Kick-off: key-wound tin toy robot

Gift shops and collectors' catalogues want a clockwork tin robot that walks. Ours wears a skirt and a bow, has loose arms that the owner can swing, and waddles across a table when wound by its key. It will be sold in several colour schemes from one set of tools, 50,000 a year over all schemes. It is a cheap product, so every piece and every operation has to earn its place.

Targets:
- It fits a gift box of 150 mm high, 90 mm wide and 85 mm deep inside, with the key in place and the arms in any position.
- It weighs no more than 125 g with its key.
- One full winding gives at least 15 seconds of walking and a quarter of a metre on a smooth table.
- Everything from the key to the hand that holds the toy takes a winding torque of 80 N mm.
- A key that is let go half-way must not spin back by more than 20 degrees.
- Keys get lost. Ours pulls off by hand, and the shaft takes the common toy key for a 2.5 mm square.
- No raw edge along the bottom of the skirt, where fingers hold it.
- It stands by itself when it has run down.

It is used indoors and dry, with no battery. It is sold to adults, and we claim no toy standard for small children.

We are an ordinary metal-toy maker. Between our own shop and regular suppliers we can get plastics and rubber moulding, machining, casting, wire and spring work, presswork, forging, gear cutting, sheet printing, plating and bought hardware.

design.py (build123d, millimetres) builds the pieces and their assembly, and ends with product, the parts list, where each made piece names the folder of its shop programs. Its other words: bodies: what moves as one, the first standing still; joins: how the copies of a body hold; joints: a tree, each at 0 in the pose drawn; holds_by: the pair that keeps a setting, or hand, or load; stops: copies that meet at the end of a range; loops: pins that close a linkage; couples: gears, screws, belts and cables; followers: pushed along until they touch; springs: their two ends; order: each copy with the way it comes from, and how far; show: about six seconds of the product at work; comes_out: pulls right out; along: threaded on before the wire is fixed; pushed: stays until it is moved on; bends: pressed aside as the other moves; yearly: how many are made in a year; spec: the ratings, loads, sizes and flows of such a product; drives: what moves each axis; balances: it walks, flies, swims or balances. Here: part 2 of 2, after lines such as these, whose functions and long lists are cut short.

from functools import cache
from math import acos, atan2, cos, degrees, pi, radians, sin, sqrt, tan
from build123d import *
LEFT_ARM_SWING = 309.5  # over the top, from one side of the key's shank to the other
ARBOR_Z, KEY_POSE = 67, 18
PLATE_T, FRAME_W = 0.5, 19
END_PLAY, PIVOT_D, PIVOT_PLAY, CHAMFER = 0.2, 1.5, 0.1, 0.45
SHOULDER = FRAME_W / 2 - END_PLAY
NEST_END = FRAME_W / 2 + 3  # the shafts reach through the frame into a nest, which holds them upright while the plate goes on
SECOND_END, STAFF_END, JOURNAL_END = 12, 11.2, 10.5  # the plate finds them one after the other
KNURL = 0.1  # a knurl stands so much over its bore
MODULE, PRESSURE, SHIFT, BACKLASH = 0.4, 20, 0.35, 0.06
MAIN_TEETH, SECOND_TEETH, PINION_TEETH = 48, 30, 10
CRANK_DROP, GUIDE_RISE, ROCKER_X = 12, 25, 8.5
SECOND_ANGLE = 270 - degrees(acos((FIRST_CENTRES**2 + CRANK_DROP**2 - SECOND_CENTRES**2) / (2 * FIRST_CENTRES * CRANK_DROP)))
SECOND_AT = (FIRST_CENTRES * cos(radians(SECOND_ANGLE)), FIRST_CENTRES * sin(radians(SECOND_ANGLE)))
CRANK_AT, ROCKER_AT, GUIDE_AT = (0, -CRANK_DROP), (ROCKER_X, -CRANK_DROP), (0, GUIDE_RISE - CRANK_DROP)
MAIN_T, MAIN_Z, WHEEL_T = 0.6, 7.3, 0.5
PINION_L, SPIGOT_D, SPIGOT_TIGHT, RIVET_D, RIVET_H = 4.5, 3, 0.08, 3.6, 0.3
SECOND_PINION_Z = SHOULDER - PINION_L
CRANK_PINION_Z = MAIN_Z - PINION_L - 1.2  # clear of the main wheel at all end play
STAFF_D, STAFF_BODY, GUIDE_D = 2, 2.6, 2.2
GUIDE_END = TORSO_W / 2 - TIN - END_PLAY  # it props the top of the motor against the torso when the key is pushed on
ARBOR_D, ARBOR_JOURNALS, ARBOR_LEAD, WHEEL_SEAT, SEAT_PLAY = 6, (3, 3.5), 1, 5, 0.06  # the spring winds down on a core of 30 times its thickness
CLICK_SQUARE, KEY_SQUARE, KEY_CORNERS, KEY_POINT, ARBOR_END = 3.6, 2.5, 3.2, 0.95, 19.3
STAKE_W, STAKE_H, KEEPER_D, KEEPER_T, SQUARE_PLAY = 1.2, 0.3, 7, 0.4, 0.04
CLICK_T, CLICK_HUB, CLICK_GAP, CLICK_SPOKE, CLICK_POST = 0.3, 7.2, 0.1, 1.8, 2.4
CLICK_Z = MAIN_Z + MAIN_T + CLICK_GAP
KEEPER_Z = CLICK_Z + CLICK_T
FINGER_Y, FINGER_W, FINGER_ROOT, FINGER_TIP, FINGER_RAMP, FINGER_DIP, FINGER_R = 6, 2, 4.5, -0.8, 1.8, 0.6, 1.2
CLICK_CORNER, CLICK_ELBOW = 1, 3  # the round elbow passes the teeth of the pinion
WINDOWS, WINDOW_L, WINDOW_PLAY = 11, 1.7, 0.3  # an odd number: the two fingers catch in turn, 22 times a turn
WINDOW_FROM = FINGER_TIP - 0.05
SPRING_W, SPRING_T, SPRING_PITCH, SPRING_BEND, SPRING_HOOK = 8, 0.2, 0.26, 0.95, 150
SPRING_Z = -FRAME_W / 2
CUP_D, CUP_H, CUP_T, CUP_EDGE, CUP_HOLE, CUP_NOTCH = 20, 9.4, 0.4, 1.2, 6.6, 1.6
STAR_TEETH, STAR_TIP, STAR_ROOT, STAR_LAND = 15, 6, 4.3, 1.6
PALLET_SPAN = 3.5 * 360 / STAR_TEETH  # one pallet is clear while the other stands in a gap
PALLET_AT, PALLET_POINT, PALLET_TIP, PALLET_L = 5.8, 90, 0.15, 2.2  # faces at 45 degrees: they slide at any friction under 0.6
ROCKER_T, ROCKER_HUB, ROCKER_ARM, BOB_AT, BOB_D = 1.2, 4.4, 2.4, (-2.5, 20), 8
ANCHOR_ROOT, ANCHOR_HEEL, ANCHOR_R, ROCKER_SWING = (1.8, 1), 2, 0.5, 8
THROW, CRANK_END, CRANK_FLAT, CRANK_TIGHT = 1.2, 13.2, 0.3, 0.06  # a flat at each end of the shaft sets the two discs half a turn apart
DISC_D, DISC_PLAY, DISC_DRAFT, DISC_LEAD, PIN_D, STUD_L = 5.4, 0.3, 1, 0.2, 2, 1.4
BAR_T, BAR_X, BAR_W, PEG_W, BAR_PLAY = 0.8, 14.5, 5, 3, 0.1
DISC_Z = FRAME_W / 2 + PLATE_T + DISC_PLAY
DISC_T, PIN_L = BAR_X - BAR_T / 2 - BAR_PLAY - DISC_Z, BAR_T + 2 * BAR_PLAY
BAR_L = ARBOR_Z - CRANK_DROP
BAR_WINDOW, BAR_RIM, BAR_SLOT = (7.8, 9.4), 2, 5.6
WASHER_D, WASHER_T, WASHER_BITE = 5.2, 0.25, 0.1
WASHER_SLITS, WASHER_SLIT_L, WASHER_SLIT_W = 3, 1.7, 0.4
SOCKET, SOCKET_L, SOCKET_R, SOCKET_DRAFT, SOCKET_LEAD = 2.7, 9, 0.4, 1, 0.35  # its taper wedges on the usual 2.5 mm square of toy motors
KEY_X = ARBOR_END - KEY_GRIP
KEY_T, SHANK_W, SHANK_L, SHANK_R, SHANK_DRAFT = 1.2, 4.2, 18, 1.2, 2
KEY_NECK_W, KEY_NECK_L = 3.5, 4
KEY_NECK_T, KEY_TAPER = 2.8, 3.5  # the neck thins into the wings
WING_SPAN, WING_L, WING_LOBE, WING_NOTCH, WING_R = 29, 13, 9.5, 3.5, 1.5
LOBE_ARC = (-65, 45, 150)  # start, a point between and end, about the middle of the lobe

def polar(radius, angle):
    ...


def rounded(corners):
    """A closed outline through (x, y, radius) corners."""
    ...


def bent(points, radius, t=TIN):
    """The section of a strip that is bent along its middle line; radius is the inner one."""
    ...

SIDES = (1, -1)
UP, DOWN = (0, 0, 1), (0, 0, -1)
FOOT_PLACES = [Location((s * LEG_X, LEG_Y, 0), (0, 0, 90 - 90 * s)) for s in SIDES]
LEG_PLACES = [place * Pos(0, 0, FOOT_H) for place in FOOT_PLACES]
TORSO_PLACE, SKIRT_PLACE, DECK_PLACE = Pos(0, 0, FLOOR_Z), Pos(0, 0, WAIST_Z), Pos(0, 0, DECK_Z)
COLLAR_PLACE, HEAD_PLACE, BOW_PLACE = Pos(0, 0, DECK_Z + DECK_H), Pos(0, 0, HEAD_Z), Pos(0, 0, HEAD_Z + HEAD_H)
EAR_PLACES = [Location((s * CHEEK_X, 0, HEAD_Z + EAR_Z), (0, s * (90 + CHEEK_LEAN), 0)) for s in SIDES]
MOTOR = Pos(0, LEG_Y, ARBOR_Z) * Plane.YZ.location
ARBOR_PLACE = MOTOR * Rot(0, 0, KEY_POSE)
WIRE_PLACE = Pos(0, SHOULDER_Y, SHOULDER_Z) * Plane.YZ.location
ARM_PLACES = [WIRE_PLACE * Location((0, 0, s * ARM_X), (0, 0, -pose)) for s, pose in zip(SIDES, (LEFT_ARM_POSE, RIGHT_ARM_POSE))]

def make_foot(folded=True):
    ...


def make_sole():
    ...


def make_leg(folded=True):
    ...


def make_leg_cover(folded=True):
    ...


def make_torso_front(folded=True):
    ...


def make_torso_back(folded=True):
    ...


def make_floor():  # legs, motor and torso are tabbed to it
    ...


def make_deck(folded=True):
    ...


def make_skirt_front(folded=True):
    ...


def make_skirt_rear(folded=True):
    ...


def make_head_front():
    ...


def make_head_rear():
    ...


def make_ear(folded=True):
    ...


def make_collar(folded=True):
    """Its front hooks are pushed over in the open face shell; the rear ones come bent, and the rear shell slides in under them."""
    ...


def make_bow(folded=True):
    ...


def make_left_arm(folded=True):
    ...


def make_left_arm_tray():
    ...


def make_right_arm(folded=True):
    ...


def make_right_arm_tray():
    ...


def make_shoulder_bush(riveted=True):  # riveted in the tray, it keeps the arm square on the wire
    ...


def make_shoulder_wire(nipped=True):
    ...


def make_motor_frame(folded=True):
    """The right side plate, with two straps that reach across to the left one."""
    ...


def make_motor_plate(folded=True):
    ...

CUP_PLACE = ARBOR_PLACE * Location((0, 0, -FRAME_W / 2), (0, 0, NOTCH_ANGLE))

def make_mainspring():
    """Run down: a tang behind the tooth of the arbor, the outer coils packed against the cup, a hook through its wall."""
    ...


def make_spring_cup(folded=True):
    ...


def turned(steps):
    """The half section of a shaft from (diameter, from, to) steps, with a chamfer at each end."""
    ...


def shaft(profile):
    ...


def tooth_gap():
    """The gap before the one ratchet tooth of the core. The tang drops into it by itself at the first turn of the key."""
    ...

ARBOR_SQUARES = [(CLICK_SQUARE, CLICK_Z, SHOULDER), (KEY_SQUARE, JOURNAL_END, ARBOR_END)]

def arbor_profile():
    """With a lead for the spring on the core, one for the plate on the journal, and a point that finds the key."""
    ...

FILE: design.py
def make_arbor(staked=True):
    with BuildPart() as arbor:
        add(shaft(arbor_profile()))
        add(tooth_gap(), mode=Mode.SUBTRACT)
        for across, start, end in ARBOR_SQUARES:
            with BuildSketch(Plane.XY.offset(start)):
                Circle(ARBOR_D)
                Rectangle(across, across, mode=Mode.SUBTRACT)
            extrude(amount=end - start, mode=Mode.SUBTRACT)
        if staked:  # four lugs are pushed down over the click washer
            for z, way, mode in ((KEEPER_Z + KEEPER_T, 1, Mode.ADD), (KEEPER_Z + KEEPER_T + STAKE_H, -1, Mode.SUBTRACT)):
                with BuildSketch(Plane.XY.offset(z)):
                    with PolarLocations((CLICK_SQUARE + way * STAKE_H) / 2, 4):
                        Rectangle(STAKE_H, STAKE_W)
                extrude(amount=STAKE_H, mode=mode)
    return arbor.part


def square_hole():
    """The hole that fits the square of the arbor."""
    with BuildSketch() as hole:
        Circle((WHEEL_SEAT + SQUARE_PLAY) / 2)
        Rectangle(CLICK_SQUARE + SQUARE_PLAY, CLICK_SQUARE + SQUARE_PLAY, mode=Mode.INTERSECT)
    return hole.sketch


def make_click_washer():
    """It takes the staking, which would crack the hard click disc."""
    with BuildPart() as washer:
        with BuildSketch():
            Circle(KEEPER_D / 2)
            add(square_hole(), mode=Mode.SUBTRACT)
        extrude(amount=KEEPER_T)
    return washer.part


def make_click_disc():
    """Two fingers that drop into the windows of the main wheel: they slip in winding, and one drives in running. The other is drawn free, 0.5 into the wheel that lifts it."""
    outer, inner = FINGER_Y + FINGER_W / 2, FINGER_Y - FINGER_W / 2
    heel, neck = FINGER_ROOT + CLICK_POST, FINGER_ROOT - 2 * CLICK_CORNER
    with BuildPart() as disc:
        with BuildSketch():
            with PolarLocations(0, 2):
                add(rounded([(0, -CLICK_SPOKE, 0), (heel, -CLICK_SPOKE, CLICK_CORNER), (heel, outer, CLICK_ELBOW), (neck, outer, 0), (neck, inner, 0),
                             (FINGER_ROOT, inner, CLICK_CORNER), (FINGER_ROOT, CLICK_SPOKE, CLICK_CORNER), (0, CLICK_SPOKE, 0)]))
            Circle(CLICK_HUB / 2)
            add(square_hole(), mode=Mode.SUBTRACT)
        extrude(amount=CLICK_T)
        for s in SIDES:
            with BuildSketch(Plane.XZ.offset(-s * FINGER_Y)):
                path = [(FINGER_ROOT - CLICK_CORNER, CLICK_T / 2), (FINGER_TIP + FINGER_RAMP, CLICK_T / 2), (FINGER_TIP, CLICK_T / 2 - FINGER_DIP)]
                add(bent([(s * x, z) for x, z in path], FINGER_R, CLICK_T))
            extrude(amount=FINGER_W / 2, both=True)
    return disc.part


# ---------------------------------------------------------------- gear train and escapement

@cache
def toothed(teeth, shift):
    """An involute wheel with a tooth on +x."""
    pitch, alpha = MODULE * teeth / 2, radians(PRESSURE)
    base, tip, root = pitch * cos(alpha), pitch + MODULE * (1 + shift), pitch - MODULE * (1.25 - shift)

    def flank(r):
        roll = acos(min(base / r, 1))
        return degrees((MODULE * (pi / 2 + 2 * shift * tan(alpha)) - BACKLASH) / (2 * pitch) + tan(alpha) - alpha - tan(roll) + roll)

    low = max(base, root)
    radii = [low, low + 0.2 * (tip - low), low + 0.45 * (tip - low), low + 0.75 * (tip - low), tip]
    with BuildSketch() as wheel:
        with BuildLine():
            for k in range(teeth):
                at = 360 * k / teeth
                for s in SIDES:
                    points = [polar(r, at + s * flank(r)) for r in radii]
                    ThreePointArc(points[:3])
                    ThreePointArc(points[2:])
                    if base > root:
                        Line(polar(root, at + s * flank(root)), points[0])
                Line(polar(tip, at - flank(tip)), polar(tip, at + flank(tip)))
                Line(polar(root, at + flank(root)), polar(root, at + 360 / teeth - flank(root)))
        make_face()
    return wheel.sketch


def make_main_wheel():
    with BuildPart() as wheel:
        with BuildSketch():
            add(toothed(MAIN_TEETH, -SHIFT))
            Circle((WHEEL_SEAT + SEAT_PLAY) / 2, mode=Mode.SUBTRACT)
            with PolarLocations(0, WINDOWS):
                with Locations((WINDOW_FROM + WINDOW_L / 2, FINGER_Y)):
                    RectangleRounded(WINDOW_L, FINGER_W + 2 * WINDOW_PLAY, WINDOW_PLAY, mode=Mode.SUBTRACT)
        extrude(amount=MAIN_T)
    return wheel.part


def make_second_wheel():
    with BuildPart() as wheel:
        with BuildSketch():
            add(toothed(SECOND_TEETH, -SHIFT))
            Circle((SPIGOT_D - SPIGOT_TIGHT) / 2, mode=Mode.SUBTRACT)
        extrude(amount=-WHEEL_T)
    return wheel.part


SPIGOT_L = WHEEL_T + RIVET_H * (RIVET_D**2 - PIVOT_D**2) / (SPIGOT_D**2 - PIVOT_D**2)


def make_pinion(riveted=True):
    """Its spigot is riveted over the wheel that it carries."""
    with BuildPart() as pinion:
        extrude(toothed(PINION_TEETH, SHIFT), PINION_L)
        with BuildSketch():
            Circle(SPIGOT_D / 2)
        extrude(amount=-(WHEEL_T if riveted else SPIGOT_L))
        if riveted:
            with BuildSketch(Plane.XY.offset(-WHEEL_T)):
                Circle(RIVET_D / 2)
            extrude(amount=-RIVET_H)
        Cylinder(PIVOT_D / 2, 3 * PINION_L, mode=Mode.SUBTRACT)
    return pinion.part


def make_escape_wheel():
    pitch = 360 / STAR_TEETH
    tooth = [(STAR_ROOT, (STAR_LAND - pitch) / 2), (STAR_TIP, -STAR_LAND / 2), (STAR_TIP, STAR_LAND / 2), (STAR_ROOT, (pitch - STAR_LAND) / 2)]
    with BuildPart() as wheel:
        with BuildSketch():
            Polygon(*[polar(r, k * pitch + a) for k in range(STAR_TEETH) for r, a in tooth], align=None)
            Circle((SPIGOT_D - SPIGOT_TIGHT) / 2, mode=Mode.SUBTRACT)
        extrude(amount=-WHEEL_T)
    return wheel.part


def make_rocker():
    """An anchor with two pallets, and a bob on its tail that sets the pace."""
    star, bob = Vector(-ROCKER_X, 0), Vector(BOB_AT)
    with BuildPart() as rocker:
        with BuildSketch():
            for s in SIDES:
                angle = s * PALLET_SPAN / 2
                point = star + polar(PALLET_AT - PALLET_TIP / sin(radians(PALLET_POINT / 2)), angle)
                near, far = (point + polar(PALLET_L, angle + way * s * PALLET_POINT / 2) for way in (-1, 1))
                x, y = ANCHOR_ROOT
                corners = [(0, 0, 0), (-x, s * y, 0), (near.X, near.Y, ANCHOR_R / 2), (point.X, point.Y, PALLET_TIP), (far.X, far.Y, ANCHOR_R),
                           (far.X + ANCHOR_HEEL, far.Y, 2 * ANCHOR_R), (x, s * y, 0)]
                add(rounded(corners[::s]))
            Circle(ROCKER_HUB / 2)
            SlotCenterPoint(bob / 2, bob, ROCKER_ARM)
            with Locations(bob):
                Circle(BOB_D / 2)
            Circle(STAFF_D / 2, mode=Mode.SUBTRACT)
        extrude(amount=ROCKER_T)
    return rocker.part


def pinion_shaft(z, start, end):
    """A shaft whose pinion, at z, is pressed over a knurl up to a shoulder."""
    stop = z - WHEEL_T - RIVET_H
    return [(PIVOT_D, start, -SHOULDER), (STAFF_D, -SHOULDER, stop), (PIVOT_D + KNURL, stop, z + PINION_KNURL), (PIVOT_D, z + PINION_KNURL, end)]


ROCKER_Z = CRANK_PINION_Z - (WHEEL_T + ROCKER_T + END_PLAY - DISC_PLAY) / 2  # in the middle of the star's end play
PINION_KNURL = PINION_L - 1
SECOND_SHAFT_STEPS = pinion_shaft(SECOND_PINION_Z, -NEST_END, SECOND_END)
STAFF_STEPS = [(PIVOT_D, -NEST_END, -SHOULDER), (STAFF_BODY, -SHOULDER, ROCKER_Z), (STAFF_D + KNURL, ROCKER_Z, ROCKER_Z + 2 * ROCKER_T),
               (STAFF_D, ROCKER_Z + 2 * ROCKER_T, SHOULDER), (PIVOT_D, SHOULDER, STAFF_END)]
GUIDE_STEPS = [(PIVOT_D, -GUIDE_END, -FRAME_W / 2), (GUIDE_D, -FRAME_W / 2, FRAME_W / 2), (PIVOT_D, FRAME_W / 2, GUIDE_END)]


def make_second_shaft():
    return shaft(turned(SECOND_SHAFT_STEPS))


def make_rocker_staff():
    """The rocker is pressed over its knurl up to a shoulder."""
    return shaft(turned(STAFF_STEPS))


def make_guide_rod():
    return shaft(turned(GUIDE_STEPS))


# ---------------------------------------------------------------- cranks and walking bars

CRANK_STEPS = pinion_shaft(CRANK_PINION_Z, -CRANK_END, CRANK_END)


def crank_end(side=1, tight=0):
    """The section at one end of the crankshaft; its flat faces the crank pin."""
    with BuildSketch() as outline:
        Circle((PIVOT_D - tight) / 2)
        with Locations((side * (PIVOT_D - CRANK_FLAT - tight / 2), 0)):
            Rectangle(PIVOT_D, 2 * PIVOT_D, mode=Mode.SUBTRACT)
    return outline.sketch


def make_crankshaft():
    with BuildPart() as crank:
        add(shaft(turned(CRANK_STEPS)))
        for s in SIDES:
            with BuildSketch(Plane.XY.offset(s * DISC_Z)):
                Circle(PIVOT_D)
                add(crank_end(s), mode=Mode.SUBTRACT)
            extrude(amount=s * (CRANK_END - DISC_Z), mode=Mode.SUBTRACT)
    return crank.part


def make_crank_disc():
    """Pressed home on the end of the shaft. The bar hangs on its pin, and the washer is pushed down the stud to the pin's shoulder."""
    with BuildPart() as disc:
        with BuildSketch(Plane.XY.offset(DISC_T)):
            Circle(DISC_D / 2)
        extrude(amount=-DISC_T, taper=DISC_DRAFT)
        for d, length in ((PIN_D, PIN_L), (PIVOT_D, PIN_L + STUD_L)):
            with BuildSketch(Plane.XY.offset(DISC_T)):
                with Locations((THROW, 0)):
                    Circle(d / 2)
            extrude(amount=length)
        chamfer(disc.edges().sort_by(Axis.Z)[-1], CHAMFER)
        extrude(crank_end(tight=CRANK_TIGHT), CRANK_END - DISC_Z, mode=Mode.SUBTRACT)
        chamfer(disc.faces().sort_by(Axis.Z)[0].inner_wires()[0].edges(), DISC_LEAD)
    return disc.part


def make_walking_bar():
    """About its crank hole: a peg below, a window round the key above, and a slot for the guide rod."""
    peg, hole = PEG_W / 2 - BAR_L, PIVOT_D + PIVOT_PLAY
    top = GUIDE_RISE + (BAR_SLOT - hole) / 2
    with BuildPart() as bar:
        with BuildSketch() as outline:
            Polygon((-PEG_W / 2, peg), (PEG_W / 2, peg), (BAR_W / 2, 0), (BAR_W / 2, top), (-BAR_W / 2, top), (-BAR_W / 2, 0), align=None)
            with Locations((0, peg)):
                Circle(PEG_W / 2)
            with Locations((0, top)):
                Circle(BAR_W / 2)
            with Locations((0, CRANK_DROP)):
                SlotOverall(BAR_WINDOW[1] + 2 * BAR_RIM, BAR_WINDOW[0] + 2 * BAR_RIM, rotation=90)
            fillet([v for v in outline.vertices() if abs(abs(v.X) - BAR_W / 2) < 0.01 and 1 < v.Y < top - 1], BAR_RIM)
            with Locations((0, CRANK_DROP)):
                SlotOverall(BAR_WINDOW[1], BAR_WINDOW[0], rotation=90, mode=Mode.SUBTRACT)
            with Locations((0, GUIDE_RISE)):
                SlotOverall(BAR_SLOT, hole, rotation=90, mode=Mode.SUBTRACT)
            Circle((PIN_D + PIVOT_PLAY) / 2, mode=Mode.SUBTRACT)
        extrude(amount=BAR_T / 2, both=True)
    return bar.part


def make_push_on_washer():
    with BuildPart() as washer:
        Cylinder(WASHER_D / 2, WASHER_T)
        Cylinder((PIVOT_D - WASHER_BITE) / 2, WASHER_T, mode=Mode.SUBTRACT)
        with PolarLocations(WASHER_SLIT_L / 2, WASHER_SLITS):
            Box(WASHER_SLIT_L, WASHER_SLIT_W, WASHER_T, mode=Mode.SUBTRACT)
    return washer.part


# ---------------------------------------------------------------- key

def wing_outline():
    """Across the key (x) and along it (y), from the end of the shank."""
    neck, end = SHANK_L + KEY_NECK_L, SHANK_L + KEY_NECK_L + WING_L
    lobe = Vector((WING_SPAN - WING_LOBE) / 2, end - WING_LOBE / 2)
    shoulder, tip, hollow = (lobe + polar(WING_LOBE / 2, angle) for angle in LOBE_ARC)
    flank, notch = polar(1, LOBE_ARC[-1] + 90), end - WING_NOTCH
    with BuildSketch() as outline:
        with BuildLine():
            half = [Polyline((0, SHANK_L), (KEY_NECK_W / 2, SHANK_L), (KEY_NECK_W / 2, neck), shoulder),
                    ThreePointArc(shoulder, tip, hollow),
                    FilletPolyline(hollow, hollow + flank * (notch - hollow.Y) / flank.Y, (0, notch), radius=WING_R)]
            mirror(half, Plane.YZ)
        make_face()
    return outline.sketch


def socket_core():
    bottom = SOCKET - 2 * SOCKET_L * tan(radians(SOCKET_DRAFT))
    with BuildPart() as core:
        for sections in (((0, SOCKET, SOCKET_R), (SOCKET_L, bottom, SOCKET_R)), ((0, SOCKET + 2 * SOCKET_LEAD, SOCKET_R), (2 * SOCKET_LEAD, bottom, SOCKET_R))):
            for z, across, corner in sections:
                with BuildSketch(Plane.XY.offset(z)):
                    RectangleRounded(across, across, corner)
            loft(ruled=True)
    return core.part


def make_key():
    """One die casting, parted in the plane of its wings."""
    half, neck = SHANK_W / 2, SHANK_L + KEY_NECK_L
    drafted = half * (1 - tan(radians(SHANK_DRAFT)))
    with BuildPart() as key:
        with BuildSketch():
            add(rounded([(s * x, s * y, r) for s in SIDES for x, y, r in ((half, -drafted, SHANK_R), (half, drafted, SHANK_R), (0, half, 0))]))
        extrude(amount=SHANK_L)
        with BuildSketch(Plane.YZ):
            add(wing_outline())
        extrude(amount=KEY_T / 2, both=True)
        with BuildSketch(Plane.XZ):
            side = [(KEY_NECK_T / 2, SHANK_L), (KEY_NECK_T / 2, neck), (KEY_T / 2, neck + KEY_TAPER)]
            Polygon(*side, *[(-x, z) for x, z in reversed(side)], align=None)
        extrude(amount=KEY_NECK_W / 2, both=True)
        add(socket_core(), mode=Mode.SUBTRACT)
    return key.part


# ---------------------------------------------------------------- the motor as it stands, run down

def meshed(driver_turn, driver_teeth, line):
    """The turn of a pinion that meshes with a wheel; line is the direction from the wheel to it."""
    return line + 180 + 180 / PINION_TEETH - (driver_turn - line) * driver_teeth / PINION_TEETH


CRANK_LINE = degrees(atan2(CRANK_AT[1] - SECOND_AT[1], CRANK_AT[0] - SECOND_AT[0]))
SECOND_PLACE = MOTOR * Pos(SECOND_AT)
CRANK_PLACE, ROCKER_PLACE = MOTOR * Pos(CRANK_AT), MOTOR * Pos(ROCKER_AT)
BAR_LEAN = degrees(atan2(THROW, GUIDE_RISE))
BAR_PLACES = [CRANK_PLACE * Location((s * THROW, 0, s * BAR_X), (0, 0, s * BAR_LEAN)) for s in SIDES]
WASHER_X = DISC_Z + DISC_T + PIN_L + WASHER_T / 2

if __name__ == "__main__":
    foot, sole, leg, cover, ear = make_foot(), make_sole(), make_leg(), make_leg_cover(), make_ear()
    pinion, disc, bar, washer, bush = make_pinion(), make_crank_disc(), make_walking_bar(), make_push_on_washer(), make_shoulder_bush()
    assembly = Compound(children=[
        TORSO_PLACE * make_floor(),  # Floor-1
        TORSO_PLACE * make_torso_front(),  # Torso front-1
        TORSO_PLACE * make_torso_back(),  # Torso back-1
        DECK_PLACE * make_deck(),  # Deck-1
        SKIRT_PLACE * make_skirt_front(),  # Skirt front-1
        SKIRT_PLACE * make_skirt_rear(),  # Skirt rear-1
        COLLAR_PLACE * make_collar(),  # Collar-1
        HEAD_PLACE * make_head_front(),  # Head front-1
        HEAD_PLACE * make_head_rear(),  # Head rear-1
        *[place * ear for place in EAR_PLACES],  # Ear
        BOW_PLACE * make_bow(),  # Bow-1
        *[place * leg for place in LEG_PLACES],  # Leg
        *[place * cover for place in LEG_PLACES],  # Leg cover
        *[place * foot for place in FOOT_PLACES],  # Foot
        *[place * sole for place in FOOT_PLACES],  # Sole
        WIRE_PLACE * make_shoulder_wire(),  # Shoulder wire-1
        ARM_PLACES[0] * make_left_arm(),  # Left arm-1
        ARM_PLACES[0] * make_left_arm_tray(),  # Left arm tray-1
        ARM_PLACES[1] * make_right_arm(),  # Right arm-1
        ARM_PLACES[1] * make_right_arm_tray(),  # Right arm tray-1
        *[place * Rot(90 - 90 * s, 0, 0) * bush for s, place in zip(SIDES, ARM_PLACES)],  # Shoulder bush
        MOTOR * make_motor_frame(),  # Motor frame-1
        MOTOR * make_motor_plate(),  # Motor plate-1
        MOTOR * Pos(GUIDE_AT) * make_guide_rod(),  # Guide rod-1
        CUP_PLACE * make_spring_cup(),  # Spring cup-1
        ARBOR_PLACE * Pos(0, 0, SPRING_Z) * make_mainspring(),  # Mainspring-1
        ARBOR_PLACE * make_arbor(),  # Arbor-1
        ARBOR_PLACE * Pos(0, 0, MAIN_Z) * make_main_wheel(),  # Main wheel-1
        ARBOR_PLACE * Pos(0, 0, CLICK_Z) * make_click_disc(),  # Click disc-1
        ARBOR_PLACE * Pos(0, 0, KEEPER_Z) * make_click_washer(),  # Click washer-1
        ARBOR_PLACE * Pos(0, 0, KEY_X) * make_key(),  # Key-1
        SECOND_PLACE * make_second_shaft(),  # Second shaft-1
        SECOND_PLACE * Location((0, 0, SECOND_PINION_Z), (0, 0, meshed(KEY_POSE, MAIN_TEETH, SECOND_ANGLE))) * pinion,  # Pinion-1
        SECOND_PLACE * Pos(0, 0, SECOND_PINION_Z) * make_second_wheel(),  # Second wheel-1
        CRANK_PLACE * make_crankshaft(),  # Crankshaft-1
        CRANK_PLACE * Location((0, 0, CRANK_PINION_Z), (0, 0, meshed(0, SECOND_TEETH, CRANK_LINE))) * pinion,  # Pinion-2
        CRANK_PLACE * Pos(0, 0, CRANK_PINION_Z) * make_escape_wheel(),  # Escape wheel-1
        *[CRANK_PLACE * Location((0, 0, s * DISC_Z), (0, 90 - 90 * s, 0)) * disc for s in SIDES],  # Crank disc
        ROCKER_PLACE * make_rocker_staff(),  # Rocker staff-1
        ROCKER_PLACE * Pos(0, 0, ROCKER_Z) * make_rocker(),  # Rocker-1
        *[place * bar for place in BAR_PLACES],  # Walking bar
        *[CRANK_PLACE * Pos(s * THROW, 0, s * WASHER_X) * washer for s in SIDES],  # Push-on washer
    ])


# ---------------------------------------------------------------- the product

OCHRE, TEAL, CREAM, LILAC = "#c48a3a paint", "#1585a5 paint", "#c4bba8 paint", "#9fa3d0 paint"
PLATED, BRIGHT = "zinc steel", "steel"
# The shells are tinplate, printed and varnished as flat sheet; DC01, its base steel
STRIP, WIRE = "steel DC01", "cold-heading steel C10C"
MADE = {
    "Head front": (STRIP, OCHRE), "Head rear": (STRIP, OCHRE), "Ear": (STRIP, TEAL), "Bow": (STRIP, TEAL), "Collar": (STRIP, TEAL), "Deck": (STRIP, TEAL),
    "Torso front": (STRIP, CREAM), "Torso back": (STRIP, CREAM), "Floor": (STRIP, CREAM), "Skirt front": (STRIP, LILAC), "Skirt rear": (STRIP, LILAC),
    "Leg": (STRIP, CREAM), "Leg cover": (STRIP, CREAM), "Foot": (STRIP, TEAL), "Sole": (STRIP, TEAL),
    "Left arm": (STRIP, TEAL), "Left arm tray": (STRIP, TEAL), "Right arm": (STRIP, TEAL), "Right arm tray": (STRIP, TEAL), "Shoulder wire": (WIRE, PLATED),
    "Shoulder bush": ("brass C260", "brass"),
    "Motor frame": (STRIP, PLATED), "Motor plate": (STRIP, PLATED), "Guide rod": ("brass C260", "brass"), "Spring cup": (STRIP, PLATED), "Mainspring": ("spring steel", BRIGHT),
    "Arbor": (WIRE, BRIGHT), "Main wheel": ("steel C45", PLATED), "Click disc": ("spring steel", BRIGHT), "Click washer": (STRIP, PLATED), "Key": ("zinc", "zinc"),
    "Second shaft": (WIRE, BRIGHT), "Pinion": ("brass C260", "brass"), "Second wheel": (STRIP, PLATED), "Crankshaft": (WIRE, BRIGHT), "Escape wheel": (STRIP, PLATED),
    "Rocker staff": (WIRE, BRIGHT), "Rocker": (STRIP, PLATED), "Crank disc": ("acetal (POM)", "white plastic"), "Walking bar": (STRIP, PLATED),
}
pieces = {name: {"folder": name.lower().replace(" ", "_"), "material": material, "finish": finish} for name, (material, finish) in MADE.items()}
for name in ("Ear", "Bow", "Collar", "Deck", "Torso front", "Torso back", "Skirt front", "Skirt rear", "Leg", "Leg cover", "Foot", "Left arm", "Right arm",
             "Shoulder wire", "Shoulder bush", "Motor frame", "Motor plate", "Spring cup", "Arbor", "Pinion"):
    pieces[name]["set"] = True
for name in ("Mainspring", "Click disc"):
    pieces[name]["flexible"] = True
pieces["Push-on washer"] = {"bought": "push-on retaining washer for 1.5 mm shaft", "material": "spring steel", "finish": "blackened steel", "grams": 0.04}

TABBED = [("Ear-1", "Head front-1"), ("Ear-1", "Head rear-1"), ("Ear-2", "Head front-1"), ("Ear-2", "Head rear-1"),
          ("Bow-1", "Head front-1"), ("Bow-1", "Head rear-1"), ("Collar-1", "Head front-1"), ("Collar-1", "Deck-1"), ("Deck-1", "Torso front-1"),
          ("Torso front-1", "Torso back-1"), ("Torso front-1", "Floor-1"), ("Torso back-1", "Floor-1"),
          ("Skirt front-1", "Torso front-1"), ("Skirt rear-1", "Torso back-1"), ("Skirt front-1", "Skirt rear-1"),
          ("Motor frame-1", "Motor plate-1"), ("Motor frame-1", "Floor-1"), ("Motor plate-1", "Floor-1"), ("Spring cup-1", "Motor frame-1")]
TABBED += [(f"{a}-{k}", f"{b}-{k}") for k in (1, 2) for a, b in (("Leg", "Leg cover"), ("Leg", "Foot"), ("Leg cover", "Foot"))]
TABBED += [(f"{a}-{k}", "Floor-1") for k in (1, 2) for a in ("Leg", "Leg cover")]
RIVETED = [("Arbor-1", "Click washer-1"), ("Pinion-1", "Second wheel-1"), ("Pinion-2", "Escape wheel-1"), ("Shoulder bush-1", "Left arm tray-1"), ("Shoulder bush-2", "Right arm tray-1")]
RIVETED += [("Arbor-1", "Click disc-1")]  # it sits on the square, under the staked washer
RIVETED += [("Shoulder wire-1", "Torso front-1")]  # two of its nips keep it from sliding, not from turning
CLOSED = [("Foot-1", "Sole-1"), ("Foot-2", "Sole-2"), ("Left arm-1", "Left arm tray-1"), ("Right arm-1", "Right arm tray-1")]
PRESSED = [("Second shaft-1", "Pinion-1"), ("Crankshaft-1", "Pinion-2"), ("Rocker staff-1", "Rocker-1")]
PRESSED += [("Crankshaft-1", f"Crank disc-{k}") for k in (1, 2)]
PRESSED += [(f"Crank disc-{k}", f"Push-on washer-{k}") for k in (1, 2)]  # their three prongs spring aside and bite; they are drawn flat

LEFT, RIGHT, FRONT, BACK = (1, 0, 0), (-1, 0, 0), (0, -1, 0), (0, 1, 0)


def spot(place, x=0, y=0, z=0):
    return [round(v, 3) for v in (place * Pos(x, y, z)).position]


def hinge(name, on, moves, at, axis=LEFT, **more):
    return {"name": name, "type": "hinge", "on": on, "moves": moves, "at": at, "axis": axis, **more}


def put(copies, way=None, travel=0):
    return {"put": copies.split(", "), **({"from": way, "travel": travel} if way else {})}


def group(name, *steps):
    return {"group": name, "steps": list(steps)}


product = {
    "name": "Wind-up tin toy robot",
    "yearly": 50000,
    "pieces": pieces,
    "bodies": {
        "frame": ["Floor-1"],
        "main wheel": ["Main wheel-1"],
        "arbor": ["Arbor-1", "Click disc-1", "Click washer-1"],
        "key": ["Key-1"],
        "second shaft": ["Second shaft-1", "Pinion-1", "Second wheel-1"],
        "crankshaft": ["Crankshaft-1", "Pinion-2", "Escape wheel-1", "Crank disc-1", "Crank disc-2", "Push-on washer-1", "Push-on washer-2"],
        "rocker": ["Rocker staff-1", "Rocker-1"],
        "left bar": ["Walking bar-1"],
        "right bar": ["Walking bar-2"],
        "left arm": ["Left arm-1", "Left arm tray-1", "Shoulder bush-1"],
        "right arm": ["Right arm-1", "Right arm tray-1", "Shoulder bush-2"],
    },
    "joins": [[*pair, "stake"] for pair in TABBED + RIVETED] + [[*pair, "crimp"] for pair in CLOSED] + [[*pair, "press"] for pair in PRESSED],
    "joints": [
        hinge("run", "frame", "main wheel", spot(MOTOR, z=MAIN_Z + MAIN_T / 2)),
        hinge("wind", "main wheel", "arbor", spot(MOTOR, z=MAIN_Z + MAIN_T / 2), RIGHT),
        {"name": "key", "type": "slide", "on": "arbor", "moves": "key", "at": spot(MOTOR, z=KEY_X), "axis": LEFT, "range": [0, 10], "comes_out": True, "holds_by": ["Key-1", "Arbor-1"]},
        hinge("second", "frame", "second shaft", spot(SECOND_PLACE)),
        hinge("crank", "frame", "crankshaft", spot(CRANK_PLACE)),
        hinge("rocker", "frame", "rocker", spot(ROCKER_PLACE), range=[-ROCKER_SWING, ROCKER_SWING]),
        hinge("left peg", "crankshaft", "left bar", spot(BAR_PLACES[0])),
        hinge("right peg", "crankshaft", "right bar", spot(BAR_PLACES[1])),
        # The arms hang loose. The left one meets the key at both ends of its range; with the key out it too turns all round
        hinge("left shoulder", "frame", "left arm", spot(ARM_PLACES[0]), RIGHT, range=[0, LEFT_ARM_SWING], holds_by="hand"),
        hinge("right shoulder", "frame", "right arm", spot(ARM_PLACES[1]), RIGHT, holds_by="hand"),
    ],
    "stops": [{"joint": "left shoulder", "at": end, "between": ["Left arm tray-1", "Key-1"]} for end in (0, LEFT_ARM_SWING)],
    "loops": [{"type": "slot", "between": [body, "frame"], "at": spot(MOTOR, *GUIDE_AT, s * BAR_X), "axis": LEFT, "along": spot(Rot(s * BAR_LEAN, 0, 0), z=1)}
              for s, body in zip(SIDES, ("left bar", "right bar"))],
    # The couples are counted back from the crank; the power runs the other way, from the main wheel to the crank
    "couples": [
        {"follows": "second", "drive": "crank", "ratio": -PINION_TEETH / SECOND_TEETH, "between": ["Second wheel-1", "Pinion-2"]},
        {"follows": "run", "drive": "second", "ratio": -PINION_TEETH / MAIN_TEETH, "between": ["Main wheel-1", "Pinion-1"]},
    ],
    # The only supply is the mainspring: six turns of the key and 60 N mm at most, geared up 14.4 times; it walks for about 20 seconds.
    "drives": [{"joint": "crank", "by": ["Spring cup-1", "Arbor-1"], "rated": 0.0024, "peak": 0.0033, "speed": 1080}],
    "balances": True,
    "followers": [{"joint": "rocker", "between": ["Rocker-1", "Escape wheel-1"], "pushed": True}],
    "bends": [["Click disc-1", "Main wheel-1"]],
    "springs": [{"copy": "Mainspring-1", "from": ["frame", spot(CUP_PLACE, CUP_D / 2, -CUP_NOTCH / 2, SPRING_W / 2)], "to": ["arbor", spot(MOTOR, z=SPRING_Z + SPRING_W / 2)]}],

    "order": [
        group("second", put("Pinion-1"), put("Second wheel-1", RIGHT, 5), put("Second shaft-1", RIGHT, 20)),
        group("crank", put("Pinion-2"), put("Escape wheel-1", RIGHT, 5), put("Crankshaft-1", RIGHT, 25)),
        group("rocker", put("Rocker-1"), put("Rocker staff-1", RIGHT, 15)),
        group("arbor", put("Arbor-1"), put("Main wheel-1", LEFT, 15), put("Click disc-1", LEFT, 15), put("Click washer-1", LEFT, 15)),
        group("barrel", put("Spring cup-1"), put("Mainspring-1", RIGHT, 10)),  # the spring is wound down on a mandrel to go in
        group("motor", put("Motor frame-1"), put("@barrel", LEFT, 25), put("@rocker", LEFT, 25), put("@crank", LEFT, 35), put("@second", LEFT, 25), put("@arbor", LEFT, 25),
              put("Guide rod-1", LEFT, 35), put("Motor plate-1", LEFT, 15), put("Crank disc-1", LEFT, 10), put("Crank disc-2", RIGHT, 10),
              put("Walking bar-1", LEFT, 10), put("Walking bar-2", RIGHT, 10), put("Push-on washer-1", LEFT, 10), put("Push-on washer-2", RIGHT, 10)),
        *[group(name, put(f"Leg-{k}"), put(f"Leg cover-{k}", inner, 10)) for name, k, inner in (("left leg", 1, RIGHT), ("right leg", 2, LEFT))],
        # Ears and bow tie the two shells of the head; their tabs are closed through the open neck, before the deck goes on
        group("head", put("Collar-1"), put("Head front-1", UP, 10), put("Head rear-1", BACK, 15), put("Ear-1", LEFT, 10), put("Ear-2", RIGHT, 10), put("Bow-1", UP, 10),
              put("Deck-1", DOWN, 10)),
        group("left tray", put("Left arm tray-1"), put("Shoulder bush-1", LEFT, 5)),
        group("right tray", put("Right arm tray-1"), put("Shoulder bush-2", RIGHT, 5)),
        # The body is built empty and open below: the wire is nipped from above, and the deck's hooks are pushed in, on an anvil, before the arms hide them
        group("body", put("Torso front-1"), put("Torso back-1", BACK, 10), put("Skirt rear-1", BACK, 25), put("Skirt front-1", FRONT, 25), put("Shoulder wire-1", LEFT, 60),
              put("@head", UP, 10), put("@left tray", LEFT, 10), put("@right tray", RIGHT, 10), put("Left arm-1", LEFT, 10), put("Right arm-1", RIGHT, 10)),
        # The bars go down open legs, and feet and soles are threaded over the pegs in plain sight
        put("Floor-1"), put("@left leg", DOWN, 10), put("@right leg", DOWN, 10), put("@motor", UP, 55), put("@body", UP, 60),
        put("Foot-1, Foot-2", DOWN, 10), put("Sole-1, Sole-2", DOWN, 10), put("Key-1", LEFT, 25),
    ],
    "show": [
        {"move": {"left shoulder": 40}, "seconds": 0.6},
        {"move": {"wind": 360}, "seconds": 1.4},
        {"move": {"crank": 1080, "left shoulder": 0, "right shoulder": 30}, "seconds": 2, "steady": True},
        {"move": {"crank": 2160, "left shoulder": 20, "right shoulder": 0}, "seconds": 2, "steady": True},
    ],
    "spec": {"grams": 103, "size": [None, None, 130], "loads": [{"joint": "wind", "newton_metres": 0.08}]},
}
